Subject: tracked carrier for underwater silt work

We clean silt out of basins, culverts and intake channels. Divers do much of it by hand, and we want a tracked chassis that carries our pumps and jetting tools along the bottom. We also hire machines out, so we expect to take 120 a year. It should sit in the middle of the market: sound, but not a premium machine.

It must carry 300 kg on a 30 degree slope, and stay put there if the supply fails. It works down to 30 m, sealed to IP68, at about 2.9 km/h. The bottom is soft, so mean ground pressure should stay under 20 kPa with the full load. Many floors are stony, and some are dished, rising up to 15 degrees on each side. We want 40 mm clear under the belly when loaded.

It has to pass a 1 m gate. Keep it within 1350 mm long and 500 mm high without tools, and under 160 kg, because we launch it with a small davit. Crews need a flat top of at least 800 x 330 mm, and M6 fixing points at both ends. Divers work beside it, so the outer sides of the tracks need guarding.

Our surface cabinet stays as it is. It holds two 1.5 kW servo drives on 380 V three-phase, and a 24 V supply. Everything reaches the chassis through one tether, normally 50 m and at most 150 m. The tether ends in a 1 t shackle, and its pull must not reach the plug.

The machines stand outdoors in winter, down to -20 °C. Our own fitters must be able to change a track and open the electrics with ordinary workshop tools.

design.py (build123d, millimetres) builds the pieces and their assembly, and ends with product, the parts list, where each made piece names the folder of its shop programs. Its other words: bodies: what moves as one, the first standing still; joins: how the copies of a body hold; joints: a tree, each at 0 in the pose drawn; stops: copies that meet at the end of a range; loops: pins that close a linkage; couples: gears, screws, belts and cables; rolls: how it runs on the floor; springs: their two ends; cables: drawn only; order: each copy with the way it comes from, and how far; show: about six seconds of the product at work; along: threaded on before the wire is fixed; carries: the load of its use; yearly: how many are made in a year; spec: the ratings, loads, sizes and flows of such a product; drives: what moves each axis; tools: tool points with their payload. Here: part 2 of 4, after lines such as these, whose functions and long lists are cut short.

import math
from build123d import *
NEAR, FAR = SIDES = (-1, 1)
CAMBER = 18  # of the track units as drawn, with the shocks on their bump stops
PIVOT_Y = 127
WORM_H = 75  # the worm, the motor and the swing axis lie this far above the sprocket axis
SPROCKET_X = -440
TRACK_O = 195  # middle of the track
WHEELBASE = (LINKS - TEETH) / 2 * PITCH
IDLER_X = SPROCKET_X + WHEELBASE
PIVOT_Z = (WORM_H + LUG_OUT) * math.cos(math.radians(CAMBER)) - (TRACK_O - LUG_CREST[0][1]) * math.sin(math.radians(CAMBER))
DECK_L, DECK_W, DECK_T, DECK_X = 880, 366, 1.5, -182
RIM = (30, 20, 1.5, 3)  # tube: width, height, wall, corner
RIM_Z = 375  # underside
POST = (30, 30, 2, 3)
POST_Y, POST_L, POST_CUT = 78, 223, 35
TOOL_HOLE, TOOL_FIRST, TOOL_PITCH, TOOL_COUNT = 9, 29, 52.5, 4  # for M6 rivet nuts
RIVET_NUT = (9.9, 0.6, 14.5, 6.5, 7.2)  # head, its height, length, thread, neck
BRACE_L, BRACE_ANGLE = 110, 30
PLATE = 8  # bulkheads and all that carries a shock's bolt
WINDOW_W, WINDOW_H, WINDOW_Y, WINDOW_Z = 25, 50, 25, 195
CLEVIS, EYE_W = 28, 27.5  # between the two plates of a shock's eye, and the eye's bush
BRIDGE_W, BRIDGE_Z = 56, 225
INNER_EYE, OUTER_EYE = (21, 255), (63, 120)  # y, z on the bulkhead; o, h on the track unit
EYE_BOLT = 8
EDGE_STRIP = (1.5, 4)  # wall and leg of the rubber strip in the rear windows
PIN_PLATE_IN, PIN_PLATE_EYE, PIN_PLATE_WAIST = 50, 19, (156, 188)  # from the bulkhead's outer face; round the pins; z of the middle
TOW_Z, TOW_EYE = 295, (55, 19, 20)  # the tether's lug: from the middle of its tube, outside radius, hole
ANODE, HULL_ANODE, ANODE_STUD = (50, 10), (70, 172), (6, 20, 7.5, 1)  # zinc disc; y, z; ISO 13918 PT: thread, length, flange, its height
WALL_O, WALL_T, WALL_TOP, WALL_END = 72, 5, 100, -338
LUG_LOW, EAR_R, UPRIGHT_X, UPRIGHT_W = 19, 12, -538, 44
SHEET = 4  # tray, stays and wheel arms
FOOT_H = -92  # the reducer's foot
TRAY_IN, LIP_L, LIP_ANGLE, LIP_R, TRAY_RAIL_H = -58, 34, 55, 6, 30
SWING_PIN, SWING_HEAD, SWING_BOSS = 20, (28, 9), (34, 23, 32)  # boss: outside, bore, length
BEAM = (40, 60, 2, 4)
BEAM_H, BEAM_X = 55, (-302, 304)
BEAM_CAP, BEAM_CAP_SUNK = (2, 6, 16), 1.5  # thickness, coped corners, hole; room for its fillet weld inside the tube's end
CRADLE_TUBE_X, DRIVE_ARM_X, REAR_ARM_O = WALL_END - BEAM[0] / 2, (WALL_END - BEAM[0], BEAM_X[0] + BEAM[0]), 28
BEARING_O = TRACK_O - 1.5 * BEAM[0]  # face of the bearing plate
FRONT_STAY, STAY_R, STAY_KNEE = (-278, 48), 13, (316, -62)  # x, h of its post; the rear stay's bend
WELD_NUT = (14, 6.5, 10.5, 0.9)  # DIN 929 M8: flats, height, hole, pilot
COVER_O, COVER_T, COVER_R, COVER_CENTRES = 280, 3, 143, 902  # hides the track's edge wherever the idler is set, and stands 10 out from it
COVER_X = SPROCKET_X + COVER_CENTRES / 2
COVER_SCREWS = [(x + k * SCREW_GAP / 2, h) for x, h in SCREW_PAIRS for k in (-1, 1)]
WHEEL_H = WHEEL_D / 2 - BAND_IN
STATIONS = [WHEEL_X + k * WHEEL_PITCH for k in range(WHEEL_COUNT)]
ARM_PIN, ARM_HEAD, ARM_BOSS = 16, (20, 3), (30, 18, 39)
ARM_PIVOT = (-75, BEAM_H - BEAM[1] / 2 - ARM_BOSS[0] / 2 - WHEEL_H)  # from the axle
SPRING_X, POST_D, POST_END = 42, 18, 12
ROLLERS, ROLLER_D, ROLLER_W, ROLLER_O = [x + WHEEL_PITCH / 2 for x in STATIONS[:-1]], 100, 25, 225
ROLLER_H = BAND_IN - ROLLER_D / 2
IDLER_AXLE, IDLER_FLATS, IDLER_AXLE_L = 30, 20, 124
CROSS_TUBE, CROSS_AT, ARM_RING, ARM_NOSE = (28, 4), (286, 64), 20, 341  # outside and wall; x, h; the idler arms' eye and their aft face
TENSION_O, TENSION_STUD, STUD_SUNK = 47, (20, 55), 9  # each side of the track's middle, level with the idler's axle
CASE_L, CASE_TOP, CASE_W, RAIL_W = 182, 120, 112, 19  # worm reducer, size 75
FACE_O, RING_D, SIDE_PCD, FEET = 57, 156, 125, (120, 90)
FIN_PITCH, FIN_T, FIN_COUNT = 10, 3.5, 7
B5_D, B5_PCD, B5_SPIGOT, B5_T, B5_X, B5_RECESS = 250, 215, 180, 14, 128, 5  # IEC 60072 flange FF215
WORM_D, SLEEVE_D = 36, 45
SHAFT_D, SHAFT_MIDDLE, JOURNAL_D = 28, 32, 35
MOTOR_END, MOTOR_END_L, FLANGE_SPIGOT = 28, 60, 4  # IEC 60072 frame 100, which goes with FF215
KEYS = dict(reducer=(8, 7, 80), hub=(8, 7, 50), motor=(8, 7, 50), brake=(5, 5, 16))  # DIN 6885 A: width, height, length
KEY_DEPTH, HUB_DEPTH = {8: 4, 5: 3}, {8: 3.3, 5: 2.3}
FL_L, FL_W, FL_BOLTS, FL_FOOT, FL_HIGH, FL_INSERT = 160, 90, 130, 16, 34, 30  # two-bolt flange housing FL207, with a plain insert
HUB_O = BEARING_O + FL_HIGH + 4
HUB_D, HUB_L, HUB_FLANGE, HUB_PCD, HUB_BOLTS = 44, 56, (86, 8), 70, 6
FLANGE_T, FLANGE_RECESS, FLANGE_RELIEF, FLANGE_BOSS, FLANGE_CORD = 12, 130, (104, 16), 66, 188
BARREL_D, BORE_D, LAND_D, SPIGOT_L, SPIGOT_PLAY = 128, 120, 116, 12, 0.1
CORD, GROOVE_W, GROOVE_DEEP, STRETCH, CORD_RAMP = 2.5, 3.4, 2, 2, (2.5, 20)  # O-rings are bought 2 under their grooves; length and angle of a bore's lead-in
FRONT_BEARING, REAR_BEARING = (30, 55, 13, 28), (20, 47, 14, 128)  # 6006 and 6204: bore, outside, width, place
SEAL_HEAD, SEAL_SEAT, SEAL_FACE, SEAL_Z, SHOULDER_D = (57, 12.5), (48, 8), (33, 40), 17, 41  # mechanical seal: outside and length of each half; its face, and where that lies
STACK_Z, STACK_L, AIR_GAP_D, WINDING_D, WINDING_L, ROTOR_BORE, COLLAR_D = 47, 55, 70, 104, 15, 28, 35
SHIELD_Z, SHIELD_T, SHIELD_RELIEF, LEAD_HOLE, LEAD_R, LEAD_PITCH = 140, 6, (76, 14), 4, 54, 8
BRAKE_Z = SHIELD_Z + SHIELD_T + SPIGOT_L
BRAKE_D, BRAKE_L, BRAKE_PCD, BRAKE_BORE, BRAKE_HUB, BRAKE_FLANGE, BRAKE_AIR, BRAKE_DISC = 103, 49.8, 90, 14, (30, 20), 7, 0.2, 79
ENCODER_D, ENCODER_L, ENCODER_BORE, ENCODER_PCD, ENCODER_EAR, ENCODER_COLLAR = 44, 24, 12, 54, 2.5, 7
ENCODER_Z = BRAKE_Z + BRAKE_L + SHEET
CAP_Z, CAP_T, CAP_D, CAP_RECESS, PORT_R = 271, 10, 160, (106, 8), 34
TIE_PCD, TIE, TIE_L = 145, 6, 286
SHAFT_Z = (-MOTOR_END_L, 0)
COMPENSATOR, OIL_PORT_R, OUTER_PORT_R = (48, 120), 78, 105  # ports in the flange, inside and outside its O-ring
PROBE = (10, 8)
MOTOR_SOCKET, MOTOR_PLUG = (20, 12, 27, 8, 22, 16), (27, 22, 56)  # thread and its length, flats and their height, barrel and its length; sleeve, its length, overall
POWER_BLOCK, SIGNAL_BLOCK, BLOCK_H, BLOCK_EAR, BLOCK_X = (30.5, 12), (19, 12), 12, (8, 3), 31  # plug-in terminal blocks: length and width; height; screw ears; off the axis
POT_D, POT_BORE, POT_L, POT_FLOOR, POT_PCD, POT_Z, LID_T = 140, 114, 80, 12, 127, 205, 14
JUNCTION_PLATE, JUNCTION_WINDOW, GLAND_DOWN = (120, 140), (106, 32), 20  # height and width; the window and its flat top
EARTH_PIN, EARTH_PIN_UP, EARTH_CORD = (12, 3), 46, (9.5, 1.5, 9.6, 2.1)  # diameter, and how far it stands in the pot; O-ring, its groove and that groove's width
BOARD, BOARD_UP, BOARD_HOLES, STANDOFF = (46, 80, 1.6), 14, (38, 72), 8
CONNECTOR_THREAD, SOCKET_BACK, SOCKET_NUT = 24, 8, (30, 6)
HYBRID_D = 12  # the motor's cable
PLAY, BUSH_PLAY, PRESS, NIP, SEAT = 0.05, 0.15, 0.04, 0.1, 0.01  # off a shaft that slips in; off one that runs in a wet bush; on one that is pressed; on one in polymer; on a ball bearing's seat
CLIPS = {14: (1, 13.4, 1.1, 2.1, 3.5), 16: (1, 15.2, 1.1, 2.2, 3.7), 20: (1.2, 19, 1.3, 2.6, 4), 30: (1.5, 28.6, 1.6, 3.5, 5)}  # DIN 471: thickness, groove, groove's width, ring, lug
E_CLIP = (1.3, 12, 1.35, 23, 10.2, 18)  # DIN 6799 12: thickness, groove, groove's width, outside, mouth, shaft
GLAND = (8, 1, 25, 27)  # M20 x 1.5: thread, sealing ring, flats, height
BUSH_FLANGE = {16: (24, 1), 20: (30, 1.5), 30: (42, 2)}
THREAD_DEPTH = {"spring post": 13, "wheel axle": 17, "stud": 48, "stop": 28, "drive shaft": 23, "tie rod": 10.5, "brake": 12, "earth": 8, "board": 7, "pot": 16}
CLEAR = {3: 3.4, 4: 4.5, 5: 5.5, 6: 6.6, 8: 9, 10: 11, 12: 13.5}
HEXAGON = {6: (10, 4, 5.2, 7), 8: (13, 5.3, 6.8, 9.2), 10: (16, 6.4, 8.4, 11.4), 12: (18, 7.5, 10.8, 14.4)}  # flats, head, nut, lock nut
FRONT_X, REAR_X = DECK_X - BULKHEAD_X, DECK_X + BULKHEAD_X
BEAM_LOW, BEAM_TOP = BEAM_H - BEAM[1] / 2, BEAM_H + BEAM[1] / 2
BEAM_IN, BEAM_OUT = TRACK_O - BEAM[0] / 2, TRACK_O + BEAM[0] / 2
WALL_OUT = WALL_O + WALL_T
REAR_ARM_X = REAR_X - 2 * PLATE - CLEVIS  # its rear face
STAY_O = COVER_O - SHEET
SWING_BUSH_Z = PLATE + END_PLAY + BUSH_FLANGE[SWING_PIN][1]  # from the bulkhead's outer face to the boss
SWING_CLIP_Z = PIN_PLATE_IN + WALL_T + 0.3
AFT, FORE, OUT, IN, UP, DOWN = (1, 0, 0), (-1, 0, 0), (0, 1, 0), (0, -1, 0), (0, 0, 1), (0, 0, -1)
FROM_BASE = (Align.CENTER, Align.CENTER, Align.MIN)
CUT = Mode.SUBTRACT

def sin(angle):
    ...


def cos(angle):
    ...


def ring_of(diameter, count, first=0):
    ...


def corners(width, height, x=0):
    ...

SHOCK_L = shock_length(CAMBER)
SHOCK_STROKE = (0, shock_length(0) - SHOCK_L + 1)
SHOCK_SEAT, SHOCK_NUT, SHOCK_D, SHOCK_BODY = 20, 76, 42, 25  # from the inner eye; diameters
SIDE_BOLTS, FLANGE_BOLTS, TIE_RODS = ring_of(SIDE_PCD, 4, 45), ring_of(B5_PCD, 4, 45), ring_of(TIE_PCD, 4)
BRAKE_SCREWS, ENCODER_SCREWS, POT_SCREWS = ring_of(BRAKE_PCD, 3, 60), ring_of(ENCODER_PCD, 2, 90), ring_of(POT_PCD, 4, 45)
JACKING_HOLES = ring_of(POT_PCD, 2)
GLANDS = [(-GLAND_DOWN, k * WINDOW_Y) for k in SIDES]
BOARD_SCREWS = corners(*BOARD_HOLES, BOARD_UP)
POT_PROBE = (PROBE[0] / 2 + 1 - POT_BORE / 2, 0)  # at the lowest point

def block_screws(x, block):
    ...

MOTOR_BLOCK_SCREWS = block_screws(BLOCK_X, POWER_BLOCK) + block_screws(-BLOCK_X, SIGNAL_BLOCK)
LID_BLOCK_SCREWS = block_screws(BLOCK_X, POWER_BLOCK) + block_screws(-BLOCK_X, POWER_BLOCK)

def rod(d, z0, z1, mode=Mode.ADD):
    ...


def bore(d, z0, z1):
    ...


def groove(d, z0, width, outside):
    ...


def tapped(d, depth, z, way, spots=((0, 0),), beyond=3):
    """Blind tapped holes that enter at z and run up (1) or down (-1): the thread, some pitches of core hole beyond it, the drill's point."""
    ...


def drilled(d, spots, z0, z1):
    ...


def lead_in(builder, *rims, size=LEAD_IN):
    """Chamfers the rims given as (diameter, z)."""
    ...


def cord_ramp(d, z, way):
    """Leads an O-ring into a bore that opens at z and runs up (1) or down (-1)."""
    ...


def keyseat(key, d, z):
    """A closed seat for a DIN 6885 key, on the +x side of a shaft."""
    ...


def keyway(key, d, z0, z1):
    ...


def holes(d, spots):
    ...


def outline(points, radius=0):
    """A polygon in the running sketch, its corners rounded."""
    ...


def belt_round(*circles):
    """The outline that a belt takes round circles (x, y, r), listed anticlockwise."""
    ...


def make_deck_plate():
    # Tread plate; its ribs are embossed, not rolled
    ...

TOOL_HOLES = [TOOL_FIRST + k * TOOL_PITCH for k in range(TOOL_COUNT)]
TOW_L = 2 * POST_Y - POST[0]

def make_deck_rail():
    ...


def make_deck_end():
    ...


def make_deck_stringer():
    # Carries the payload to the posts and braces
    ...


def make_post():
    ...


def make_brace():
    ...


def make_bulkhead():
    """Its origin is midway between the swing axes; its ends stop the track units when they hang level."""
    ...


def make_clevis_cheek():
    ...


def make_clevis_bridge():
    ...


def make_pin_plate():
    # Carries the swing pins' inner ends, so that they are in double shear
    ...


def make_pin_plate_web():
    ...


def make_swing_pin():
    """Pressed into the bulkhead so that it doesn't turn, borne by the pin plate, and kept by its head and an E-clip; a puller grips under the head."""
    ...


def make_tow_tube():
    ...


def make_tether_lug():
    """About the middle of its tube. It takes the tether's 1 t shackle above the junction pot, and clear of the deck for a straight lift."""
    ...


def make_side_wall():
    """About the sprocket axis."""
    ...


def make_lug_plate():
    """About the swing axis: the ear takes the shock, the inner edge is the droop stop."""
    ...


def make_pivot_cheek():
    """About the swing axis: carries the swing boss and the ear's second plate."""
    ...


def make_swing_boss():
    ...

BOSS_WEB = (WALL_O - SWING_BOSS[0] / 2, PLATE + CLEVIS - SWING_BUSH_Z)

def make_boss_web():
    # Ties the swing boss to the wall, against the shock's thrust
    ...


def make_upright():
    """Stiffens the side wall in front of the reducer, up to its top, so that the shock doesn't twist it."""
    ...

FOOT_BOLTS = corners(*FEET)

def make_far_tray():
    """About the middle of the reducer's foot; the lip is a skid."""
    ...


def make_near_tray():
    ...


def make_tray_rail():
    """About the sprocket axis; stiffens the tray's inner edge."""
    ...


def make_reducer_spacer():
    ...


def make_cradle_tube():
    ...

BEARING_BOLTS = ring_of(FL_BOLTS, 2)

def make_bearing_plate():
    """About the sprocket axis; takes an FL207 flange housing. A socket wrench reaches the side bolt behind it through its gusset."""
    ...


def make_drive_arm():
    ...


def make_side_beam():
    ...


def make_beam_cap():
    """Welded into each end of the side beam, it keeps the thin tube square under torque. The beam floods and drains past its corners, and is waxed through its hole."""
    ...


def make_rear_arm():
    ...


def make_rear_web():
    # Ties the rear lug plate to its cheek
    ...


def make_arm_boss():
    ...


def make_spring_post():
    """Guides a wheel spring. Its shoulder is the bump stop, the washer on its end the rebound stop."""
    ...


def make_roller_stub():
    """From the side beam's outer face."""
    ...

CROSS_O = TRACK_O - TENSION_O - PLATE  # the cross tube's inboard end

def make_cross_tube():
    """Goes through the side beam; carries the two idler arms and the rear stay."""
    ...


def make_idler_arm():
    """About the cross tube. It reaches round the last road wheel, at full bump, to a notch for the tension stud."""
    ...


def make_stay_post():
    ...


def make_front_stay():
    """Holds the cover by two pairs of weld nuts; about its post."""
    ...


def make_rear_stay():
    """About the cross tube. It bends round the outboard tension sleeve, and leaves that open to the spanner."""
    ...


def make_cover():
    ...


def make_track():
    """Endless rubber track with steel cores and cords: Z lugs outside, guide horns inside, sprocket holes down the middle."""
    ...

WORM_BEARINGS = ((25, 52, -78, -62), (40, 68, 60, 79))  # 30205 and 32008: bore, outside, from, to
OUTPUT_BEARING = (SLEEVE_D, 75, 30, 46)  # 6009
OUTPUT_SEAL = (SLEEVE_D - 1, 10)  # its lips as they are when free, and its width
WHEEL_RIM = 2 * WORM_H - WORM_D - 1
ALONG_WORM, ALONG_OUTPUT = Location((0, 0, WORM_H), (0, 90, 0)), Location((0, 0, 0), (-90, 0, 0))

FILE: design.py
def make_reducer_case():
    half, side = CASE_L / 2, CASE_W / 2
    with BuildPart() as part:
        with BuildSketch(Plane.XZ):  # the drum round the wheel, and the worm's tunnel
            Circle(RING_D / 2)
            with Locations((0, WORM_H)):
                RectangleRounded(CASE_L - 6, 76, 6)
        extrude(amount=side - 8, both=True)
        for way in SIDES:
            with BuildSketch(Plane.XZ.offset(way * side)):  # the two frames that it stands on
                with Locations((0, (CASE_TOP + FOOT_H) / 2)):
                    RectangleRounded(CASE_L, CASE_TOP - FOOT_H, 4)
            extrude(amount=-way * RAIL_W)
            with BuildSketch(Plane.XZ.offset(way * side)):
                with Locations((0, (CASE_TOP + FOOT_H) / 2)):
                    RectangleRounded(CASE_L - 22, CASE_TOP - FOOT_H - 18, 8)
                with Locations(*[(k * FEET[0] / 2, FOOT_H + 10) for k in SIDES]):
                    Rectangle(24, 26, mode=CUT)
                Circle(RING_D / 2, mode=CUT)
            extrude(amount=-way * 12, mode=CUT)
            with BuildSketch(Plane.XZ.offset(way * side)):  # the side cover's scallops, between its bosses and ribs
                Circle(RING_D / 2)
                Circle(52, mode=CUT)
                holes(21, ring_of(SIDE_PCD, 8))
                with PolarLocations(64, 8, 22.5):
                    Rectangle(26, 5, mode=CUT)
            extrude(amount=-way * 6, mode=CUT)
            with BuildSketch(Plane.XZ.offset(way * side)):
                Circle(47.5)
                with Locations(*ring_of(SIDE_PCD, 8)):
                    Circle(9)
            extrude(amount=way * (FACE_O - side))
        for k in range(FIN_COUNT):
            with BuildSketch(Plane.XZ.offset((k - (FIN_COUNT - 1) / 2) * FIN_PITCH)):
                Polygon((2 - half, FOOT_H + 2), (half - 2, FOOT_H + 2), (half - 2, -24), (half - 16, -6), (16 - half, -6), (2 - half, -24), align=None)
                with Locations((0, CASE_TOP - 7)):
                    Rectangle(CASE_L - 40, 10)
            extrude(amount=FIN_T / 2, both=True)
        with Locations((-half + 13, 0, 16)):
            Box(16, CASE_W - 2 * RAIL_W, 38)  # the pad for the rating plate
        with BuildSketch(Plane.YZ.offset(-half)):  # the front faces of the frames: a groove between two feet with their holes
            with GridLocations(CASE_W - RAIL_W, 0, 2, 1):
                RectangleRounded(RAIL_W - 8, FEET[0] - 30, 3)
        extrude(amount=3, mode=CUT)
        with BuildSketch(Plane.YZ.offset(-half)):
            with Locations(*corners(FEET[1], FEET[0])):
                Circle(5)
        extrude(amount=11, mode=CUT)
        with Locations(ALONG_WORM):
            rod(60, -half, 0)
            rod(84, 0, half)
            bore(48, WORM_BEARINGS[0][2] - 4, half)
            for _, d, start, stop in WORM_BEARINGS:
                bore(d, start, stop)
            bore(62, 0, half)
        with Locations(ALONG_OUTPUT):
            bore(RING_D - 16, -OUTPUT_BEARING[2], OUTPUT_BEARING[2])
            bore(OUTPUT_BEARING[1], -FACE_O, FACE_O)
            for way in SIDES:
                drilled(8, ring_of(SIDE_PCD, 8), way * (FACE_O - 18), way * FACE_O)  # M8
        drilled(10, FOOT_BOLTS, FOOT_H, FOOT_H + 19)  # M10
    return part.part


def make_reducer_bell():
    """Along the worm. Its face is an IEC B5 flange, 250 / 215 / 180. It is full of the case's oil."""
    neck, back, floor = CASE_L / 2, B5_X - B5_T, B5_X - B5_RECESS
    with BuildPart() as part:
        with BuildSketch(Plane.XZ):
            Polygon((31, neck), (46, neck), (86, back), (B5_D / 2 - 2, back), (B5_D / 2, back + 2), (B5_D / 2, B5_X), (B5_SPIGOT / 2 + 0.8, B5_X),
                    (B5_SPIGOT / 2, B5_X - 0.8), (B5_SPIGOT / 2, floor), (84, floor), (42, neck + 7), (31, neck + 7), align=None)
        revolve(axis=Axis.Z)
        for turn in (30, 150, 210, 330):
            with BuildSketch(Plane.XZ.rotated((0, 0, turn))):
                Polygon((46, neck), (56, neck), (110, back + 1), (84, back + 1), (45, neck + 2), align=None)
            extrude(amount=2, both=True)
        drilled(CLEAR[12] + 0.5, FLANGE_BOLTS, back, B5_X)
    return part.part


def make_reducer_worm():
    """Along its axis, with the hollow input for the motor's shaft."""
    (front, _, first, seat), (rear, _, start, _) = WORM_BEARINGS
    with BuildPart() as part:
        rod(front - PLAY, first, 0)
        rod(29, seat + 0.2, start)
        rod(WORM_D, -32, 32)
        rod(rear + 6, start - 4, start - 0.2)
        rod(rear - PLAY, start - 4, B5_X - 3)
        bore(MOTOR_END, B5_X + SHAFT_Z[0] - 3, B5_X)
        keyway(KEYS["motor"], MOTOR_END, B5_X + SHAFT_Z[0] - 3, B5_X)
    return part.part


def make_reducer_wheel():
    """The bronze wheel on its hollow output shaft."""
    with BuildPart() as part:
        rod(WHEEL_RIM + 10, -15, 15)
        Torus(WORM_H, WORM_D / 2 + 0.5, mode=CUT)
        for way in SIDES:
            bore(92, way * 8, way * 15)
        rod(56, 0.2 - OUTPUT_BEARING[2], OUTPUT_BEARING[2] - 0.2)
        rod(SLEEVE_D - PLAY, -FACE_O, FACE_O)
        bore(SHAFT_D, -FACE_O, FACE_O)
        keyway(KEYS["reducer"], SHAFT_D, -FACE_O, FACE_O)
    return part.part


def make_output_seal():
    """Two sprung lips back to back: one keeps the oil in, the other the silt out."""
    (d, width), outside = OUTPUT_SEAL, OUTPUT_BEARING[1]
    half = [(d / 2 + 1.5, 0.5), (d / 2 - 0.5, width / 2 - 1.8), (d / 2 + 1.6, width / 2 - 0.4), (d / 2 + 2.6, width / 2 - 0.4), (d / 2 + 2.6, 1), (outside / 2 - 2, 1), (outside / 2 - 2, width / 2), (outside / 2, width / 2)]
    with BuildPart() as part:
        with BuildSketch(Plane.XZ):
            outline(half + [(r, -z) for r, z in half[::-1]])
        revolve(axis=Axis.Z)
    return part.part


def ring(inside, outside, length):
    with BuildPart() as part:
        rod(outside, 0, length)
        bore(inside, 0, length)
    return part.part


# ---------------------------------------------------------------- motor, aft from its flange face
SPIGOT_D = BORE_D - SPIGOT_PLAY
BORE_CORDS = (FLANGE_T + SPIGOT_L / 2, SHIELD_Z - SPIGOT_L / 2, SHIELD_Z + SHIELD_T + SPIGOT_L / 2, CAP_Z - SPIGOT_L / 2)
SLEEVE_Z = SHIELD_Z + SHIELD_T
BRAKE_HUB_Z = BRAKE_Z + BRAKE_FLANGE
MOTOR_KEY_Z, BRAKE_KEY_Z = SHAFT_Z[0] + 5 + KEYS["motor"][2] / 2, BRAKE_HUB_Z + 10
LEAD_HOLES = [ring_of(2 * LEAD_R, 1, (k - 2) * LEAD_PITCH)[0] for k in range(5)]  # the stack's earth, three phases, and the thermal switch's pair
DRAIN_HOLES = [ring_of(2 * LEAD_R, 1, 180 + 1.5 * k * LEAD_PITCH)[0] for k in SIDES]  # lead a leak in the brake's room to the probe, and the probe's lead out
MOTOR_PROBE = (-LEAD_R, 0)
PORTS = dict(plug=(0, PORT_R), earth=(0, -PORT_R))
FLANGE_PORTS = dict(filler=ring_of(2 * OIL_PORT_R, 1, 45)[0], tube=ring_of(2 * OIL_PORT_R, 1, 135)[0], compensator=(-OUTER_PORT_R, 0), anode=ring_of(2 * OUTER_PORT_R - 4, 1, -22)[0])
FLANGE_THREADS = dict(filler=(12, 1.5), tube=(10, 1), compensator=(8, 1.25), anode=(6, 1))
SEAL_CLIP_Z, BRAKE_CLIP_Z = SEAL_Z - SEAL_HEAD[1] - CLIPS[FRONT_BEARING[0]][2], BRAKE_HUB_Z + BRAKE_HUB[1]


def cord_groove(d, z):
    groove(d - 2 * GROOVE_DEEP, z - GROOVE_W / 2, GROOVE_W, d)


def make_motor_flange():
    """IEC 60072 FF215 face, with an O-ring in it; holds the front bearing and the mechanical seal's seat."""
    _, outside, width, z = FRONT_BEARING
    seat, spigot, (relief, floor) = outside - 2 * SEAT, B5_SPIGOT - 2 * SEAT, FLANGE_RELIEF
    with BuildPart() as part:
        rod(B5_D, 0, FLANGE_T)
        rod(spigot, -FLANGE_SPIGOT, 0)
        rod(SPIGOT_D, 0, FLANGE_T + SPIGOT_L)
        rod(FLANGE_BOSS, 0, z + width)
        bore(FLANGE_RECESS, -FLANGE_SPIGOT, 0)
        bore(relief, 0, floor)
        bore(SEAL_SEAT[0], 0, SEAL_Z + SEAL_SEAT[1])
        bore(SHOULDER_D, 0, z)
        bore(seat, z, z + width)
        lead_in(part, (B5_D, 0), (B5_D, FLANGE_T), (spigot, -FLANGE_SPIGOT), (SPIGOT_D, FLANGE_T + SPIGOT_L), (FLANGE_BOSS, z + width), (seat, z + width), (SEAL_SEAT[0], floor), size=0.8)
        with BuildSketch():
            Circle(FLANGE_CORD / 2 + CORD)
            Circle(FLANGE_CORD / 2 + CORD - GROOVE_W, mode=CUT)
        extrude(amount=GROOVE_DEEP, mode=CUT)
        cord_groove(BORE_D, BORE_CORDS[0])
        drilled(CLEAR[12], FLANGE_BOLTS, 0, FLANGE_T)
        for port, (d, _) in FLANGE_THREADS.items():
            drilled(d, [FLANGE_PORTS[port]], -FLANGE_SPIGOT, FLANGE_T)
        tapped(TIE, THREAD_DEPTH["tie rod"], FLANGE_T, -1, TIE_RODS, beyond=2)
    return part.part


def make_motor_barrel():
    """The stator is bonded in against the land."""
    with BuildPart() as part:
        rod(BARREL_D, FLANGE_T, SHIELD_Z)
        bore(LAND_D, FLANGE_T, SHIELD_Z)
        bore(BORE_D, FLANGE_T, FLANGE_T + SPIGOT_L + 4)
        bore(BORE_D, STACK_Z, SHIELD_Z)
        lead_in(part, (BARREL_D, FLANGE_T), (BARREL_D, SHIELD_Z))
        cord_ramp(BORE_D, FLANGE_T, 1)
        cord_ramp(BORE_D, SHIELD_Z, -1)
    return part.part


def make_bearing_shield():
    """The tie rods clock it, lead holes up and leak probe down."""
    _, seat, width, z = REAR_BEARING
    with BuildPart() as part:
        rod(SPIGOT_D, z, BRAKE_Z)
        rod(CAP_D, SHIELD_Z, SLEEVE_Z)
        bore(seat, z, z + width + 0.2)
        bore(SHOULDER_D, z, BRAKE_Z)
        bore(SHIELD_RELIEF[0], BRAKE_Z - SHIELD_RELIEF[1], BRAKE_Z)
        lead_in(part, (SPIGOT_D, z), (SPIGOT_D, BRAKE_Z), (seat, z), (CAP_D, SHIELD_Z), (CAP_D, SLEEVE_Z), size=0.8)
        for cord in BORE_CORDS[1:3]:
            cord_groove(BORE_D, cord)
        drilled(LEAD_HOLE, LEAD_HOLES + DRAIN_HOLES, z, BRAKE_Z)
        drilled(CLEAR[TIE], TIE_RODS, SHIELD_Z, SLEEVE_Z)
        tapped(3, THREAD_DEPTH["board"], z, 1, [MOTOR_PROBE])
        tapped(5, THREAD_DEPTH["brake"], BRAKE_Z, -1, BRAKE_SCREWS)
    return part.part


def make_brake_sleeve():
    with BuildPart() as part:
        rod(BARREL_D, SLEEVE_Z, CAP_Z)
        bore(BORE_D, SLEEVE_Z, CAP_Z)
        lead_in(part, (BARREL_D, SLEEVE_Z), (BARREL_D, CAP_Z))
        cord_ramp(BORE_D, SLEEVE_Z, 1)
        cord_ramp(BORE_D, CAP_Z, -1)
    return part.part


CAP_FLOOR = CAP_Z - SPIGOT_L + CAP_RECESS[1]


def make_motor_cap():
    first, last = CAP_Z - SPIGOT_L, CAP_Z + CAP_T
    with BuildPart() as part:
        rod(CAP_D, CAP_Z, last)
        rod(SPIGOT_D, first, CAP_Z)
        bore(CAP_RECESS[0], first, CAP_FLOOR)
        lead_in(part, (CAP_D, CAP_Z), (CAP_D, last), (SPIGOT_D, first), size=0.8)
        cord_groove(BORE_D, BORE_CORDS[3])
        drilled(CLEAR[TIE], TIE_RODS, CAP_Z, last)
        bore(MOTOR_SOCKET[0], CAP_FLOOR, last)  # M20 x 1.5, on the swing axis
        drilled(12, [PORTS["plug"]], CAP_FLOOR, last)  # M12 x 1.5
        tapped(4, THREAD_DEPTH["earth"], CAP_FLOOR, 1, [PORTS["earth"]])
    return part.part


MOTOR_STEPS = [(MOTOR_END - 0.02, SHAFT_Z[1]), (FRONT_BEARING[0] + SEAT, sum(FRONT_BEARING[2:])), (COLLAR_D, STACK_Z), (ROTOR_BORE + PRESS, REAR_BEARING[3]),
               (REAR_BEARING[0] + SEAT, BRAKE_HUB_Z), (BRAKE_BORE - 0.02, BRAKE_CLIP_Z + 4), (ENCODER_BORE - 0.02, ENCODER_Z + ENCODER_L + ENCODER_COLLAR)]  # diameter, to


def make_motor_shaft():
    with BuildPart() as part:
        for (d, stop), start in zip(MOTOR_STEPS, [SHAFT_Z[0]] + [z for _, z in MOTOR_STEPS]):
            rod(d, start, stop)
        lead_in(part, (MOTOR_STEPS[0][0], SHAFT_Z[0]), (MOTOR_STEPS[1][0], SHAFT_Z[1]), *MOTOR_STEPS[3:], size=0.4)
        for d, z in ((FRONT_BEARING[0], SEAL_CLIP_Z), (BRAKE_BORE, BRAKE_CLIP_Z)):
            groove(CLIPS[d][1], z, CLIPS[d][2], d)
        keyseat(KEYS["motor"], MOTOR_END, MOTOR_KEY_Z)
        keyseat(KEYS["brake"], BRAKE_BORE, BRAKE_KEY_Z)
    return part.part


def make_encoder_plate():
    with BuildPart() as part:
        with BuildSketch():
            Circle(BRAKE_D / 2)
            Circle(10, mode=CUT)
            holes(CLEAR[5], BRAKE_SCREWS)
            holes(3, ENCODER_SCREWS + MOTOR_BLOCK_SCREWS)  # M3
        extrude(amount=SHEET / 2, both=True)
    return part.part


def make_stator():
    with BuildPart() as part:
        rod(BORE_D - 0.04, 0, STACK_L)
        bore(AIR_GAP_D, 0, STACK_L)
        with Locations((0, 0, STACK_L / 2)), PolarLocations(AIR_GAP_D / 2, 12):
            Box(4, 2.5, STACK_L, mode=CUT)  # slot mouths
        with Locations((0, 0, STACK_L / 2)), PolarLocations(BORE_D / 2, 4):
            Box(7, 6, STACK_L, mode=CUT)  # cleat grooves; the lowest leads a leak aft to the probe
    return part.part


def make_winding():
    """The coils' heads on one end of the stack."""
    with BuildPart() as part:
        rod(WINDING_D, 0, WINDING_L)
        bore(AIR_GAP_D + 5, 0, WINDING_L)
        lead_in(part, (WINDING_D, WINDING_L), (AIR_GAP_D + 5, WINDING_L), size=4)
        with Locations((0, 0, WINDING_L)), PolarLocations(AIR_GAP_D / 2 + 12, 12, 15):
            Box(30, 2, 1.5 * WINDING_L, mode=CUT)  # between the coils
    return part.part


def make_rotor():
    with BuildPart() as part:
        rod(AIR_GAP_D - 1.4, 0, STACK_L)
        bore(ROTOR_BORE, 0, STACK_L)
        with Locations((0, 0, STACK_L / 2)), PolarLocations(AIR_GAP_D / 2, 10):
            Box(7, 2, STACK_L, mode=CUT)  # between the magnets
    return part.part


def make_brake():
    """Flange, armature and coil body, with the three sleeves between them."""
    with BuildPart() as part:
        rod(BRAKE_D, 0, BRAKE_L)
        lead_in(part, (BRAKE_D, BRAKE_L), size=0.9)
        bore(BRAKE_D, BRAKE_FLANGE - BRAKE_AIR / 2, 2 * BRAKE_FLANGE + BRAKE_AIR / 2)  # released: the disc runs free in the air gap
        with Locations(*BRAKE_SCREWS):
            rod(9, 0, BRAKE_L - 1)
        bore(BRAKE_HUB[0] + 1, 0, BRAKE_L)
        drilled(5.3, BRAKE_SCREWS, 0, BRAKE_L)
    return part.part


def make_brake_disc():
    with BuildPart() as part:
        rod(BRAKE_DISC, 0, BRAKE_FLANGE)
        rod(BRAKE_HUB[0], 0, BRAKE_HUB[1])
        bore(BRAKE_BORE, 0, BRAKE_HUB[1])
        keyway(KEYS["brake"], BRAKE_BORE, 0, BRAKE_HUB[1])
    return part.part


def make_encoder():
    with BuildPart() as part:
        with BuildSketch():
            SlotCenterToCenter(ENCODER_PCD, 10, rotation=90)
            holes(CLEAR[3], ENCODER_SCREWS)
        extrude(amount=ENCODER_EAR)
        rod(ENCODER_D, 0, ENCODER_L)
        bore(ENCODER_BORE + 6.1, 0, ENCODER_L)
    return part.part


ENCODER_GRUB = ENCODER_L + ENCODER_COLLAR / 2


def make_encoder_hub():
    with BuildPart() as part:
        rod(ENCODER_BORE + 6, 0, ENCODER_L + ENCODER_COLLAR)
        bore(ENCODER_BORE, 0, ENCODER_L + ENCODER_COLLAR)
        with Locations(Location((0, 0, ENCODER_GRUB), (0, 90, 0))):
            bore(3, 0, ENCODER_BORE)  # M3
    return part.part


EARTH_LUG = (0.8, 16, 4.4, 8, 4.3)  # thickness, reach, barrel, palm, hole


def make_earth_lug():
    t, reach, barrel, palm, hole = EARTH_LUG
    with BuildPart() as part:
        with BuildSketch():
            belt_round((0, 0, palm / 2), (reach / 2, 0, barrel / 2 - 0.2))
            Circle(hole / 2, mode=CUT)
        extrude(amount=t)
        with Locations(Location((0, 0, barrel / 2 + 0.2), (0, 90, 0))):
            rod(barrel, reach / 2 - 1, reach)
    return part.part


def make_anode_stud():
    d, length, flange, foot = ANODE_STUD
    with BuildPart() as part:
        rod(flange, 0, foot)
        rod(d, 0, length)
        lead_in(part, (d, length))
    return part.part


def make_anode():
    d, t = ANODE
    with BuildPart() as part:
        rod(d, 0, t)
        fillet(part.edges().sort_by(Axis.Z)[-1], t / 2)
        bore(CLEAR[6], 0, t)
        bore(10, 0, 1.5)
    return part.part


def make_seal_head():
    """The mechanical seal's turning half: a sprung carbon ring in a rubber bellows that grips the shaft."""
    (d, length), (inside, outside) = SEAL_HEAD, SEAL_FACE
    with BuildPart() as part:
        rod(d, -length, -3)
        lead_in(part, (d, -length), size=2)
        rod(outside, -length, 0)
        bore(FRONT_BEARING[0], -length, 0)
        bore(inside, -5, 0)
    return part.part


def make_compensator():
    """A sprung rolling diaphragm between the sea, which enters by the four holes, and the reducer's oil, which leaves by the push-in port."""
    d, length = COMPENSATOR
    with BuildPart() as part:
        rod(8, 1 - FLANGE_T, 0)
        rod(d, 0, length)
        lead_in(part, (d, 0), (d, length), size=3)
        bore(d - 6, 6, length - 6)
        hexagon(14, length, length + 10)
        bore(6, length - 6, length + 10)
        with PolarLocations(d / 2, 4), Locations(Location((0, 0, 14), (0, -90, 0))):
            bore(6, 0, 5)
    return part.part


def make_tube_fitting():
    with BuildPart() as part:
        rod(10, -8, 18)
        hexagon(13, 0, 14)
        bore(4, -8, 18)
        bore(6, 3, 18)
    return part.part


def make_motor_socket():
    d, length, flats, high, barrel, reach = MOTOR_SOCKET
    with BuildPart() as part:
        rod(d, -length, 0)
        hexagon(flats, 0, high)
        rod(barrel, high, high + reach)
        lead_in(part, (barrel, high + reach))
        bore(14, -length, 0)
    return part.part


def make_motor_plug():
    """Moulded on the hybrid cable; its sleeve locks it on the socket."""
    d, sleeve, length = MOTOR_PLUG
    with BuildPart() as part:
        rod(d, 0, sleeve)
        lead_in(part, (d, 0), (d, sleeve), size=1)
        with Locations((0, 0, sleeve)):
            Cone(MOTOR_SOCKET[4] / 2, HYBRID_D / 2 + 2, length - sleeve, align=FROM_BASE)
        bore(MOTOR_SOCKET[4], 0, MOTOR_SOCKET[5] - 1)
        bore(HYBRID_D, length - 6, length)
    return part.part


def block_nose(block, play):
    """What a terminal plug and its socket share: a box with one corner off, so that it goes in one way only."""
    x, y = (block[1] - 3 - play) / 2, (block[0] - 3 - play) / 2
    outline([(-x, -y), (x, -y), (x, y - 3), (x - 3, y), (-x, y)])


def block_socket(block):
    (length, width), (ear, t) = block, BLOCK_EAR
    with BuildPart() as part:
        with BuildSketch():
            SlotCenterToCenter(length + ear, ear, rotation=90)
            holes(CLEAR[3], block_screws(0, block))
        extrude(amount=t)
        Box(width, length, BLOCK_H, align=FROM_BASE)
        with BuildSketch(Plane.XY.offset(BLOCK_H)):
            block_nose(block, 0)
        extrude(amount=-BLOCK_H / 2, mode=CUT)
    return part.part


def block_plug(block):
    with BuildPart() as part:
        Box(block[1], block[0], BLOCK_H, align=FROM_BASE)
        with BuildSketch():
            block_nose(block, 0.1)
        extrude(amount=-BLOCK_H / 2)
    return part.part


def make_leak_probe():
    d, length = PROBE
    with BuildPart() as part:
        rod(3, -5, 0)
        rod(d, 0, length)
        lead_in(part, (d, length), size=1)
    return part.part


# ---------------------------------------------------------------- shock absorber, outward from its inner eye
SHOCK_WIRE, SHOCK_TURNS = 8, 6


def shock_eye(z):
    with Locations(Location((0, 0, z), (0, 90, 0))):
        rod(23, -10, 10)
        rod(15, -EYE_W / 2, EYE_W / 2)
        bore(EYE_BOLT + 0.1, -CLEVIS / 2, CLEVIS / 2)


PISTON_Z = (92, 100)


def make_shock_rod():
    with BuildPart() as part:
        rod(19, 0, SHOCK_SEAT)
        rod(SHOCK_D, SHOCK_SEAT - 6, SHOCK_SEAT)
        lead_in(part, (SHOCK_D, SHOCK_SEAT - 6), size=3)
        rod(10, 0, PISTON_Z[1])
        rod(19.9, *PISTON_Z)
        shock_eye(0)
    return part.part


def make_shock_body():
    with BuildPart() as part:
        rod(SHOCK_BODY, SHOCK_NUT - 26, SHOCK_L - 16)
        lead_in(part, (SHOCK_BODY, SHOCK_L - 16), size=3)
        rod(19, SHOCK_NUT, SHOCK_L)
        rod(SHOCK_D, SHOCK_NUT, SHOCK_NUT + 8)
        with PolarLocations(SHOCK_D / 2 + 1, 8):
            bore(9, SHOCK_NUT + 2, SHOCK_NUT + 8)  # notches of the preload nut
        with Locations(Location((0, 0, SHOCK_L - 21), (-90, 0, 0))):
            rod(9, 0, SHOCK_BODY / 2 + 3)  # the damping's knob
        bore(10.1, 0, PISTON_Z[0])
        bore(20, PISTON_Z[0] - SHOCK_STROKE[1], PISTON_Z[1] - SHOCK_STROKE[0])
        shock_eye(SHOCK_L)
    return part.part


def make_shock_spring():
    """Its ends are ground flat."""
    length = SHOCK_NUT - SHOCK_SEAT
    with BuildPart() as part:
        with BuildLine():
            path = Helix(length / SHOCK_TURNS, length, (SHOCK_D - SHOCK_WIRE) / 2)
        with BuildSketch(Plane(path @ 0, z_dir=path % 0)):
            Circle(SHOCK_WIRE / 2)
        sweep(is_frenet=True)
        Box(2 * SHOCK_D, 2 * SHOCK_D, length, align=FROM_BASE, mode=Mode.INTERSECT)
    return part.part


# ---------------------------------------------------------------- junction: z aft, x up
def make_junction_plate():
    window, top = JUNCTION_WINDOW
    with BuildSketch() as opening:
        Circle(window / 2)
        with Locations((top + window / 2, 0)):
            Rectangle(window, window, mode=CUT)
    with BuildPart() as part:
        with BuildSketch():
            RectangleRounded(*JUNCTION_PLATE, 8)
            add(opening.sketch, mode=CUT)
            holes(CLEAR[6], POT_SCREWS)
            holes(EARTH_PIN[0] + 0.2, [(EARTH_PIN_UP, 0)])
        extrude(amount=WALL_T / 2, both=True)
    return part.part


EARTH_PIN_Z = POT_FLOOR + EARTH_PIN[1]


def make_earth_pin():
    """Welded into the junction plate and sealed in the pot's floor, it earths the hull with no joint in the water."""
    d, (_, _, seat, width) = EARTH_PIN[0] - PLAY, EARTH_CORD
    with BuildPart() as part:
        rod(d, -WALL_T, EARTH_PIN_Z)
        lead_in(part, (d, -WALL_T), (d, EARTH_PIN_Z))
        groove(seat, (POT_FLOOR - width) / 2, width, d)
        tapped(4, THREAD_DEPTH["earth"], EARTH_PIN_Z, -1)
    return part.part


def make_junction_pot():
    with BuildPart() as part:
        rod(POT_D, 0, POT_L)
        bore(POT_BORE, POT_FLOOR, POT_L)
        lead_in(part, (POT_D, 0), (POT_D, POT_L), size=0.8)
        cord_ramp(POT_BORE, POT_L, -1)
        tapped(6, THREAD_DEPTH["pot"], 0, 1, POT_SCREWS)
        tapped(6, THREAD_DEPTH["pot"], POT_L, -1, POT_SCREWS)
        drilled(EARTH_PIN[0], [(EARTH_PIN_UP, 0)], 0, POT_FLOOR)
        with Locations((EARTH_PIN_UP, 0)):
            Cone(EARTH_PIN[0] / 2 + 1, EARTH_PIN[0] / 2, 1, align=FROM_BASE, mode=CUT)
        drilled(20, GLANDS, 0, POT_FLOOR)  # M20 x 1.5
        tapped(3, THREAD_DEPTH["board"], POT_FLOOR, -1, BOARD_SCREWS + [POT_PROBE])
    return part.part


def make_junction_lid():
    with BuildPart() as part:
        rod(POT_D, 0, LID_T)
        rod(POT_BORE - 2 * SPIGOT_PLAY, -SPIGOT_L, 0)
        bore(POT_BORE - 20, -SPIGOT_L, 0)
        lead_in(part, (POT_D, 0), (POT_D, LID_T), (POT_BORE - 2 * SPIGOT_PLAY, -SPIGOT_L), size=0.8)
        cord_groove(POT_BORE, -SPIGOT_L / 2)
        drilled(CLEAR[6], POT_SCREWS, 0, LID_T)
        drilled(6, JACKING_HOLES, 0, LID_T)  # M6: two of its own screws jack it off here
        bore(CONNECTOR_THREAD, 0, LID_T)  # M24 x 1.5
        tapped(3, THREAD_DEPTH["board"], 0, 1, LID_BLOCK_SCREWS)
    return part.part


def make_junction_board():
    with BuildPart() as part:
        with BuildSketch():
            Rectangle(*BOARD[:2])
            holes(3.2, corners(*BOARD_HOLES))
        extrude(amount=BOARD[2])
    return part.part


# ---------------------------------------------------------------- standard parts
def hexagon(flats, z0, z1):
    with BuildPart() as blank:
        rod(1.154 * flats, z0, z1)
        chamfer(blank.edges().filter_by(GeomType.CIRCLE), 0.07 * flats)
        with BuildSketch(Plane.XY.offset(z0)):
            RegularPolygon(flats / 2, 6, major_radius=False)
        extrude(amount=z1 - z0, mode=Mode.INTERSECT)
    add(blank.part)


def socket(flats, z, depth):
    with BuildSketch(Plane.XY.offset(z)) as key:
        RegularPolygon(flats / 2, 6, major_radius=False)
    extrude(key.sketch, amount=-depth, mode=CUT)


def screw(kind, d, length):
    """ISO 4017 hexagon bolt, ISO 4762 cap screw, ISO 7380 button screw, ISO 4026 set screw or threaded rod."""
    with BuildPart() as part:
        rod(d, -length, 0)
        lead_in(part, (d, -length), size=min(0.6, 0.12 * d))
        if kind == "ISO4017":
            hexagon(HEXAGON[d][0], 0, HEXAGON[d][1])
        elif kind == "ISO4762":
            head, key = {3: (5.5, 2.5), 4: (7, 3), 5: (8.5, 4), 6: (10, 5)}[d]
            rod(head, 0, d)
            socket(key, d, d / 2)
        elif kind == "ISO4026":
            socket(d / 2, 0, d / 2)
        elif kind == "ISO7380":
            with BuildSketch(Plane.XZ):
                with BuildLine():
                    Polyline((0.4 * d, 0.55 * d), (0, 0.55 * d), (0, 0), (0.875 * d, 0), (0.875 * d, 0.08 * d))
                    RadiusArc((0.4 * d, 0.55 * d), (0.875 * d, 0.08 * d), d)
                make_face()
            revolve(axis=Axis.Z)
            socket(0.6 * d, 0.55 * d, 0.33 * d)
    return part.part


def nut(d, locking=False):
    flats, _, high, locked = HEXAGON[d]
    with BuildPart() as part:
        hexagon(flats, 0, high)
        if locking:
            rod(0.9 * flats, 0, locked)
        bore(d, 0, locked)
    return part.part


def make_stay_nut():
    flats, high, hole, pilot = WELD_NUT
    with BuildPart() as part:
        hexagon(flats, 0, high)
        rod(hole - 0.1, -pilot, 0)
        bore(8, -pilot, high)
    return part.part


def make_socket_nut():
    flats, high = SOCKET_NUT
    with BuildPart() as part:
        hexagon(flats, 0, high)
        bore(CONNECTOR_THREAD, 0, high)
    return part.part


def bush(d, outside, length):
    flange, t = BUSH_FLANGE[d]
    with BuildPart() as part:
        rod(outside, t - length, 0)
        lead_in(part, (outside, t - length), size=0.4)
        rod(flange, 0, t)
        bore(d, t - length, t)
    return part.part


def circlip(d):
    t, seat, _, wide, lug = CLIPS[d]
    with BuildPart() as part:
        with BuildSketch():
            with Locations((0, 0.2 * wide)):
                Circle(seat / 2 + 0.8 * wide)
            Rectangle(0.58 * d, seat / 2 + lug, align=(Align.CENTER, Align.MAX))
            Circle(seat / 2 + lug, mode=Mode.INTERSECT)
            Circle(seat / 2, mode=CUT)
            Rectangle(0.19 * d, d, align=(Align.CENTER, Align.MAX), mode=CUT)
        extrude(amount=t)
    return part.part

def make_swing_clip():
    """Its mouth looks toward -x."""
    t, seat, _, outside, mouth, _ = E_CLIP
    with BuildPart() as part:
        with BuildSketch():
            Circle(outside / 2)
            Circle(seat / 2, mode=CUT)
            Rectangle(outside, mouth, align=(Align.MAX, Align.CENTER), mode=CUT)
        extrude(amount=t)
    return part.part


def make_edge_strip():
    """Lines a bulkhead window."""
    wall, leg = EDGE_STRIP
    with BuildPart() as part:
        with BuildSketch():
            RectangleRounded(WINDOW_W + 2 * leg, WINDOW_H + 2 * leg, 3 + leg)
            RectangleRounded(WINDOW_W - 2 * wall, WINDOW_H - 2 * wall, 3 - wall, mode=CUT)
        extrude(amount=PLATE / 2 + wall, both=True)
        with BuildSketch():
            Rectangle(2 * WINDOW_H, 2 * WINDOW_H)
            RectangleRounded(WINDOW_W, WINDOW_H, 3, mode=CUT)
        extrude(amount=PLATE / 2, both=True, mode=CUT)
    return part.part


def make_rivet_nut():
    head, high, length, threaded, neck = RIVET_NUT
    with BuildPart() as part:
        rod(head, 0, high)
        rod(TOOL_HOLE, high - length, 0)
        lead_in(part, (TOOL_HOLE, high - length), size=0.4)
        bore(6, high - length, high)
        bore(neck, high - length + threaded, high)
    return part.part


def key(sizes):
    """Lies on its seat's floor, as long as z, as high as x."""
    with BuildPart() as part:
        with BuildSketch(Plane((0, 0, 0), UP, AFT)):
            SlotOverall(sizes[2], sizes[0])
        extrude(amount=sizes[1])
    return part.part


def o_ring(d, cord=CORD):
    """As it lies in its groove, with a bore of d."""
    with BuildPart() as part:
        Torus((d + cord) / 2, cord / 2)
    return part.part


def bearing_rings(sizes):
    d, outside, width, _ = sizes
    between = round(d + 0.32 * (outside - d), 1)
    return ring(d, between, width), ring(between + 0.1, outside, width)


def make_flange_bearing():
    """FL207 housing with a self-aligning polymer insert, in which the shaft runs wet."""
    with BuildPart() as part:
        with BuildSketch():
            for x, _ in BEARING_BOLTS:
                belt_round((x, 0, (FL_L - FL_BOLTS) / 2), (0, 0, FL_W / 2))
            holes(13, BEARING_BOLTS)
        extrude(amount=FL_FOOT)
        with Locations((0, 0, FL_FOOT)):
            Cone(FL_W / 2 - 1, 0.46 * FL_W, FL_HIGH - FL_FOOT, align=FROM_BASE)
        bore(JOURNAL_D, 0, FL_HIGH)
        bore(72, 0, FL_HIGH - FL_INSERT)
    return part.part


def gland():
    """M20 x 1.5, for cables of 7 to 13; it stands on its sealing ring."""
    length, seal, flats, high = GLAND
    with BuildPart() as part:
        rod(20, -length, high - 2)
        hexagon(flats, seal, 6.5)
        hexagon(flats, 7.5, 17)
        rod(flats - 1, 17, high)
        lead_in(part, (flats - 1, high), size=3)
        bore(13, -length, high)
    return part.part


def make_test_plug():
    """DIN 908 M12 x 1.5."""
    with BuildPart() as part:
        rod(12, -12, 0)
        rod(17, 0, 3)
        socket(6, 3, 7)
    return part.part


SOCKET_THREAD = LID_T + SOCKET_NUT[1] + 2


def make_tether_socket():
    with BuildPart() as part:
        rod(CONNECTOR_THREAD, -SOCKET_THREAD, 0)
        hexagon(36, 0, 10)
        rod(33, 10, 38)
        lead_in(part, (33, 38), size=1)
        bore(25, 22, 38)
        bore(20, -SOCKET_THREAD, SOCKET_BACK)
        with Locations((12, 0, 30)):
            Box(3, 3, 16)  # keys the plug
    return part.part


def make_standoff():
    with BuildPart() as part:
        hexagon(5.5, 0, STANDOFF)
        rod(3, -6, 0)
        bore(3, 2, STANDOFF)
    return part.part


# ---------------------------------------------------------------- places
BODY = 0  # in place of a side: the frame's own coordinates
ENDS = ((FRONT_X, 1), (REAR_X, -1))  # outer face of each bulkhead, and the way inward
EYE_GRIP = 2 * PLATE + CLEVIS
SHOCK_X = [x + k * EYE_GRIP / 2 for x, k in ENDS]
DECK_Z, RIM_MID = RIM_Z + RIM[1], RIM_Z + RIM[1] / 2
JUNCTION_X = REAR_X + POST[0] + WALL_T
PIVOTS = [(x + ARM_PIVOT[0], WHEEL_H + ARM_PIVOT[1]) for x in STATIONS]
WASHERS = {6: (6.4, 18, 1.6), 8: (8.4, 24, 2)}  # ISO 7093
LOCK_WASHERS = {4: (4.1, 7.6, 0.9), 5: (5.1, 9.2, 1.2), 6: (6.1, 11.8, 1.6), 8: (8.1, 14.8, 2), 10: (10.2, 18.1, 2.2)}  # DIN 127 B
PLAIN_WASHERS = {6: (6.4, 12, 1.6), 8: (8.4, 16, 1.6), 12: (13, 24, 2.5), 20: (21, 37, 3)}  # ISO 7089
BONDED_SEAL = (12.7, 18, 1.5)
MOTOR_PLUG_Z = CAP_Z + CAP_T + MOTOR_SOCKET[3] + 1


def spot(s, x, o, h):
    if s == BODY:
        return Vector(x, o, h)
    up = h - WORM_H
    return Vector(x, s * (PIVOT_Y + o * cos(CAMBER) - up * sin(CAMBER)), PIVOT_Z + o * sin(CAMBER) + up * cos(CAMBER))


def way(s, along):
    return spot(s, *along) - spot(s, 0, 0, 0)


def place(s, at, z=OUT, x=AFT):
    return Location(Plane(spot(s, *at), way(s, x), way(s, z)))


def lay(s, at, x=AFT, y=UP):
    """A plate, by its middle plane."""
    return Location(Plane(spot(s, *at), way(s, x), way(s, x).cross(way(s, y))))


def both(*spots, z=OUT, x=AFT):
    """On the near track unit, then on the far one."""
    return [place(s, at, z, x) for s in SIDES for at in spots]


def laid(*spots, x=AFT, y=UP):
    return [lay(s, at, x, y) for s in SIDES for at in spots]


def astride(offset, *spots):
    """In pairs about the track's middle, facing away from it."""
    return [place(s, (x, TRACK_O + k * offset, h), (0, k, 0)) for s in SIDES for x, h in spots for k in (-1, 1)]


def at_ends(inward, o=0, h=WORM_H, facing=1):
    """Behind each bulkhead's outer face."""
    return [place(s, (x + k * inward, o, h), (k * facing, 0, 0), UP) for s in SIDES for x, k in ENDS]


def at_eyes(facing):
    """Screws go in from the front (-1), and nuts on from behind (1)."""
    faces, along = [x + facing * EYE_GRIP / 2 for x in SHOCK_X], (facing, 0, 0)
    return [place(BODY, (x, s * INNER_EYE[0], INNER_EYE[1]), along, UP) for s in SIDES for x in faces] + both(*[(x, *OUTER_EYE) for x in faces], z=along, x=UP)


def turned(*places):
    """The frame is the same from both ends."""
    return [Pos(DECK_X, 0, 0) * Rot(0, 0, turn) * Pos(-DECK_X, 0, 0) * at for turn in (0, 180) for at in places]


def on_axis(origins, z, spots, facing):
    return [origin * Location((x, y, z), (90 - 90 * facing, 0, 0)) for origin in origins for x, y in spots]


def on_shaft(o=0, spots=((0, 0),), facing=1):
    return on_axis(both((SPROCKET_X, 0, 0)), o, spots, facing)


def on_worm(z=0):
    return both((SPROCKET_X + z, 0, WORM_H), z=AFT, x=UP)


def on_motor(z=0, spots=((0, 0),), facing=1):
    return on_axis(on_worm(B5_X), z, spots, facing)


def on_pot(z=0, spots=((0, 0),), facing=1):
    return on_axis([place(BODY, (JUNCTION_X, 0, POT_Z), AFT, UP)], z, spots, facing)


def on_studs(x, along=AFT):
    return both(*[(x, TRACK_O + k * TENSION_O, 0) for k in (-1, 1)], z=along, x=UP)


def on_anode_stud(z):
    return place(BODY, (REAR_X - PLATE - z, *HULL_ANODE), FORE, UP)


def on_port(name, z=0):
    return on_motor(FLANGE_T + z, [FLANGE_PORTS[name]])


def on_lid_blocks(z=0):
    return on_pot(POT_L - z, [(k * BLOCK_X, 0) for k in SIDES], -1)


def on_earth_pin(z=0):
    return on_pot(EARTH_PIN_Z + z, [(EARTH_PIN_UP, 0)])[0] * Rot(0, 0, 110)


def under_posts(drop):
    return both(*[(x + SPRING_X, TRACK_O, BEAM_LOW - drop) for x in STATIONS], z=DOWN)


def key_floor(name, d):
    return [(d / 2 - KEY_DEPTH[KEYS[name][0]], 0)]


def shock_eyes(s, x):
    return Vector(x, s * INNER_EYE[0], INNER_EYE[1]), spot(s, x, *OUTER_EYE)


def on_shocks(z=0):
    return [Location(Plane(inner, (-s, 0, 0), outer - inner)) * Pos(0, 0, z) for s in SIDES for inner, outer in (shock_eyes(s, x) for x in SHOCK_X)]


def paired(firsts, seconds):
    return [at for pair in zip(firsts, seconds) for at in pair]


def on_shaft_ends(beyond):
    return paired(on_shaft(-FACE_O - beyond, facing=-1), on_shaft(HUB_O + HUB_L + beyond))


def on_output(o):
    return paired(on_shaft(-o, facing=-1), on_shaft(o))


def copies(piece, places):
    return [at * piece for at in places]


if __name__ == "__main__":
    axles, rollers, idler = [(x, WHEEL_H) for x in STATIONS], [(x, ROLLER_H) for x in ROLLERS], (IDLER_X, 0)
    swing_bush, wide_clip, anode, probe, earth_lug = bush(SWING_PIN, SWING_BOSS[1], 16.5), circlip(IDLER_AXLE), make_anode(), make_leak_probe(), make_earth_lug()
    power_socket, power_plug, small_screw = block_socket(POWER_BLOCK), block_plug(POWER_BLOCK), screw("ISO4762", 3, 6)
    front_rings, rear_rings = bearing_rings(FRONT_BEARING), bearing_rings(REAR_BEARING)
    assembly = Compound(children=[
        Pos(DECK_X, 0, DECK_Z) * make_deck_plate(),  # Deck plate-1
        *copies(make_deck_rail(), turned(place(BODY, (FRONT_X - RIM[0] / 2, (DECK_W - RIM[0]) / 2, RIM_MID), AFT, OUT))),  # Deck rail
        *copies(make_deck_end(), turned(place(BODY, (FRONT_X - RIM[0] / 2, (RIM[0] - DECK_W) / 2, RIM_MID), OUT, FORE))),  # Deck end
        *copies(make_deck_stringer(), turned(place(BODY, (FRONT_X, POST_Y, RIM_MID), AFT, OUT))),  # Deck stringer
        *copies(make_post(), turned(*[place(BODY, (FRONT_X - POST[0] / 2, k * POST_Y, RIM_Z), DOWN, FORE) for k in SIDES])),  # Post
        *copies(make_brace(), turned(*[Location((FRONT_X, k * POST_Y, RIM_Z - BRACE_L * sin(BRACE_ANGLE)), (0, 90 - BRACE_ANGLE, 0)) * Rot(0, 0, 180) for k in SIDES])),  # Brace
        *copies(make_bulkhead(), turned(lay(BODY, (FRONT_X + PLATE / 2, 0, PIVOT_Z), OUT))),  # Bulkhead
        *copies(make_clevis_bridge(), turned(Pos(SHOCK_X[0], 0, BRIDGE_Z + PLATE / 2))),  # Clevis bridge
        *copies(make_clevis_cheek(), turned(lay(BODY, (FRONT_X + EYE_GRIP - PLATE / 2, 0, INNER_EYE[1]), OUT))),  # Clevis cheek
        *copies(make_pin_plate_web(), turned(lay(BODY, (FRONT_X + (PLATE + PIN_PLATE_IN) / 2, 0, sum(PIN_PLATE_WAIST) / 2)))),  # Pin plate web
        *copies(make_pin_plate(), turned(lay(BODY, (FRONT_X + PIN_PLATE_IN + WALL_T / 2, 0, PIVOT_Z), OUT))),  # Pin plate
        *copies(make_rivet_nut(), turned(*[place(BODY, (FRONT_X - POST[0], k * POST_Y, RIM_Z - z), FORE, UP) for k in SIDES for z in TOOL_HOLES])),  # Rivet nut
        place(BODY, (REAR_X + POST[0] / 2, -TOW_L / 2, TOW_Z), OUT, FORE) * make_tow_tube(),  # Tow tube-1
        lay(BODY, (REAR_X + POST[0] / 2, 0, TOW_Z)) * make_tether_lug(),  # Tether lug-1
        *copies(make_swing_pin(), at_ends(0)),  # Swing pin
        *copies(make_swing_clip(), at_ends(SWING_CLIP_Z + (E_CLIP[2] - E_CLIP[0]) / 2)),  # Swing clip
        *copies(swing_bush, paired(at_ends(SWING_BUSH_Z, facing=-1), at_ends(SWING_BUSH_Z + SWING_BOSS[2]))),  # Swing bush
        *copies(ring(*PLAIN_WASHERS[20]), paired(at_ends(PLATE + 0.25)[::2], at_ends(PIN_PLATE_IN - 0.25, facing=-1)[::2])),  # Thrust washer
        *copies(make_shock_rod(), on_shocks()),  # Shock rod
        *copies(make_shock_body(), on_shocks()),  # Shock body
        *copies(make_shock_spring(), on_shocks(SHOCK_SEAT)),  # Shock spring
        *copies(screw("ISO7380", EYE_BOLT, 55), at_eyes(-1)),  # Eye screw
        *copies(nut(EYE_BOLT, True), at_eyes(1)),  # Eye nut
        *copies(make_edge_strip(), [lay(BODY, (REAR_X - PLATE / 2, s * WINDOW_Y, WINDOW_Z), OUT) for s in SIDES]),  # Edge strip
        on_anode_stud(0) * make_anode_stud(),  # Anode stud-1
        on_anode_stud(0) * anode,  # Hull anode-1
        on_anode_stud(ANODE[1]) * nut(6, True),  # Anode nut-1

        *copies(make_side_wall(), laid((SPROCKET_X, WALL_O + WALL_T / 2, 0))),  # Side wall
        *copies(make_lug_plate(), laid(*[(x + k * PLATE / 2, 0, WORM_H) for x, k in ENDS], x=OUT)),  # Lug plate
        *copies(make_pivot_cheek(), laid(*[(x + k * (EYE_GRIP - PLATE / 2), 0, WORM_H) for x, k in ENDS], x=OUT)),  # Pivot cheek
        *copies(make_swing_boss(), at_ends(SWING_BUSH_Z)),  # Swing boss
        *copies(make_boss_web(), both(*[(x + k * (SWING_BUSH_Z + BOSS_WEB[1] / 2), WALL_O - BOSS_WEB[0] / 2, WORM_H) for x, k in ENDS], z=UP, x=OUT)),  # Boss web
        *copies(make_upright(), laid((UPRIGHT_X + SHEET / 2, WALL_O - UPRIGHT_W / 2, FOOT_H), x=OUT)),  # Upright
        place(NEAR, (SPROCKET_X, 0, FOOT_H), UP) * make_near_tray(),  # Near tray-1
        place(FAR, (SPROCKET_X, 0, FOOT_H), UP) * make_far_tray(),  # Far tray-1
        *copies(make_tray_rail(), laid((SPROCKET_X, TRAY_IN - SHEET / 2, 0))),  # Tray rail
        *copies(make_reducer_spacer(), on_shaft(FACE_O, SIDE_BOLTS)),  # Reducer spacer
        *copies(make_cradle_tube(), both((CRADLE_TUBE_X, WALL_OUT, BEAM_H))),  # Cradle tube
        *copies(make_bearing_plate(), laid((SPROCKET_X, BEARING_O - PLATE / 2, 0))),  # Bearing plate
        *copies(make_drive_arm(), both((DRIVE_ARM_X[0], BEAM_IN - BEAM[0] / 2, BEAM_H), z=AFT, x=OUT)),  # Drive arm
        *copies(make_side_beam(), [place(s, (BEAM_X[0], TRACK_O, BEAM_H), AFT, (0, s, 0)) for s in SIDES]),  # Side beam
        *copies(make_beam_cap(), [place(s, (x + k * BEAM_CAP_SUNK, TRACK_O, BEAM_H), (k, 0, 0), OUT) for s in SIDES for x, k in zip(BEAM_X, (1, -1))]),  # Beam cap
        *copies(make_rear_arm(), both((REAR_ARM_X - BEAM[0] / 2, REAR_ARM_O, BEAM_H))),  # Rear arm
        *copies(make_rear_web(), laid((REAR_ARM_X + (CLEVIS + PLATE) / 2, WALL_O + WALL_T / 2, (WALL_TOP + BEAM_LOW + BEAM[3]) / 2))),  # Rear web
        *copies(make_arm_boss(), both(*[(x, TRACK_O - ARM_BOSS[2] / 2, h) for x, h in PIVOTS])),  # Arm boss
        *copies(make_spring_post(), under_posts(0)),  # Spring post
        *copies(make_roller_stub(), both(*[(x, BEAM_OUT, h) for x, h in rollers])),  # Roller stub
        *copies(make_cross_tube(), both((CROSS_AT[0], CROSS_O, CROSS_AT[1]))),  # Cross tube
        *copies(make_idler_arm(), laid(*[(CROSS_AT[0], TRACK_O + k * TENSION_O, CROSS_AT[1]) for k in (-1, 1)])),  # Idler arm
        *copies(screw("ROD", *TENSION_STUD), on_studs(ARM_NOSE - STUD_SUNK + TENSION_STUD[1])),  # Tension stud
        *copies(make_stay_post(), both((FRONT_STAY[0], BEAM_OUT, FRONT_STAY[1]))),  # Stay post
        *copies(make_front_stay(), laid((FRONT_STAY[0], STAY_O + SHEET / 2, FRONT_STAY[1]))),  # Front stay
        *copies(make_rear_stay(), laid((CROSS_AT[0], STAY_O + SHEET / 2, CROSS_AT[1]))),  # Rear stay
        *copies(make_stay_nut(), both(*[(x, STAY_O, h) for x, h in COVER_SCREWS], z=IN)),  # Stay nut
        *copies(make_cover(), laid((COVER_X, COVER_O + COVER_T / 2, 0))),  # Cover
        *copies(screw("ISO7380", 8, 14), both(*[(x, COVER_O + COVER_T, h) for x, h in COVER_SCREWS])),  # Cover screw
        *copies(make_track(), both((SPROCKET_X + WHEELBASE / 2, TRACK_O, 0), z=UP)),  # Track
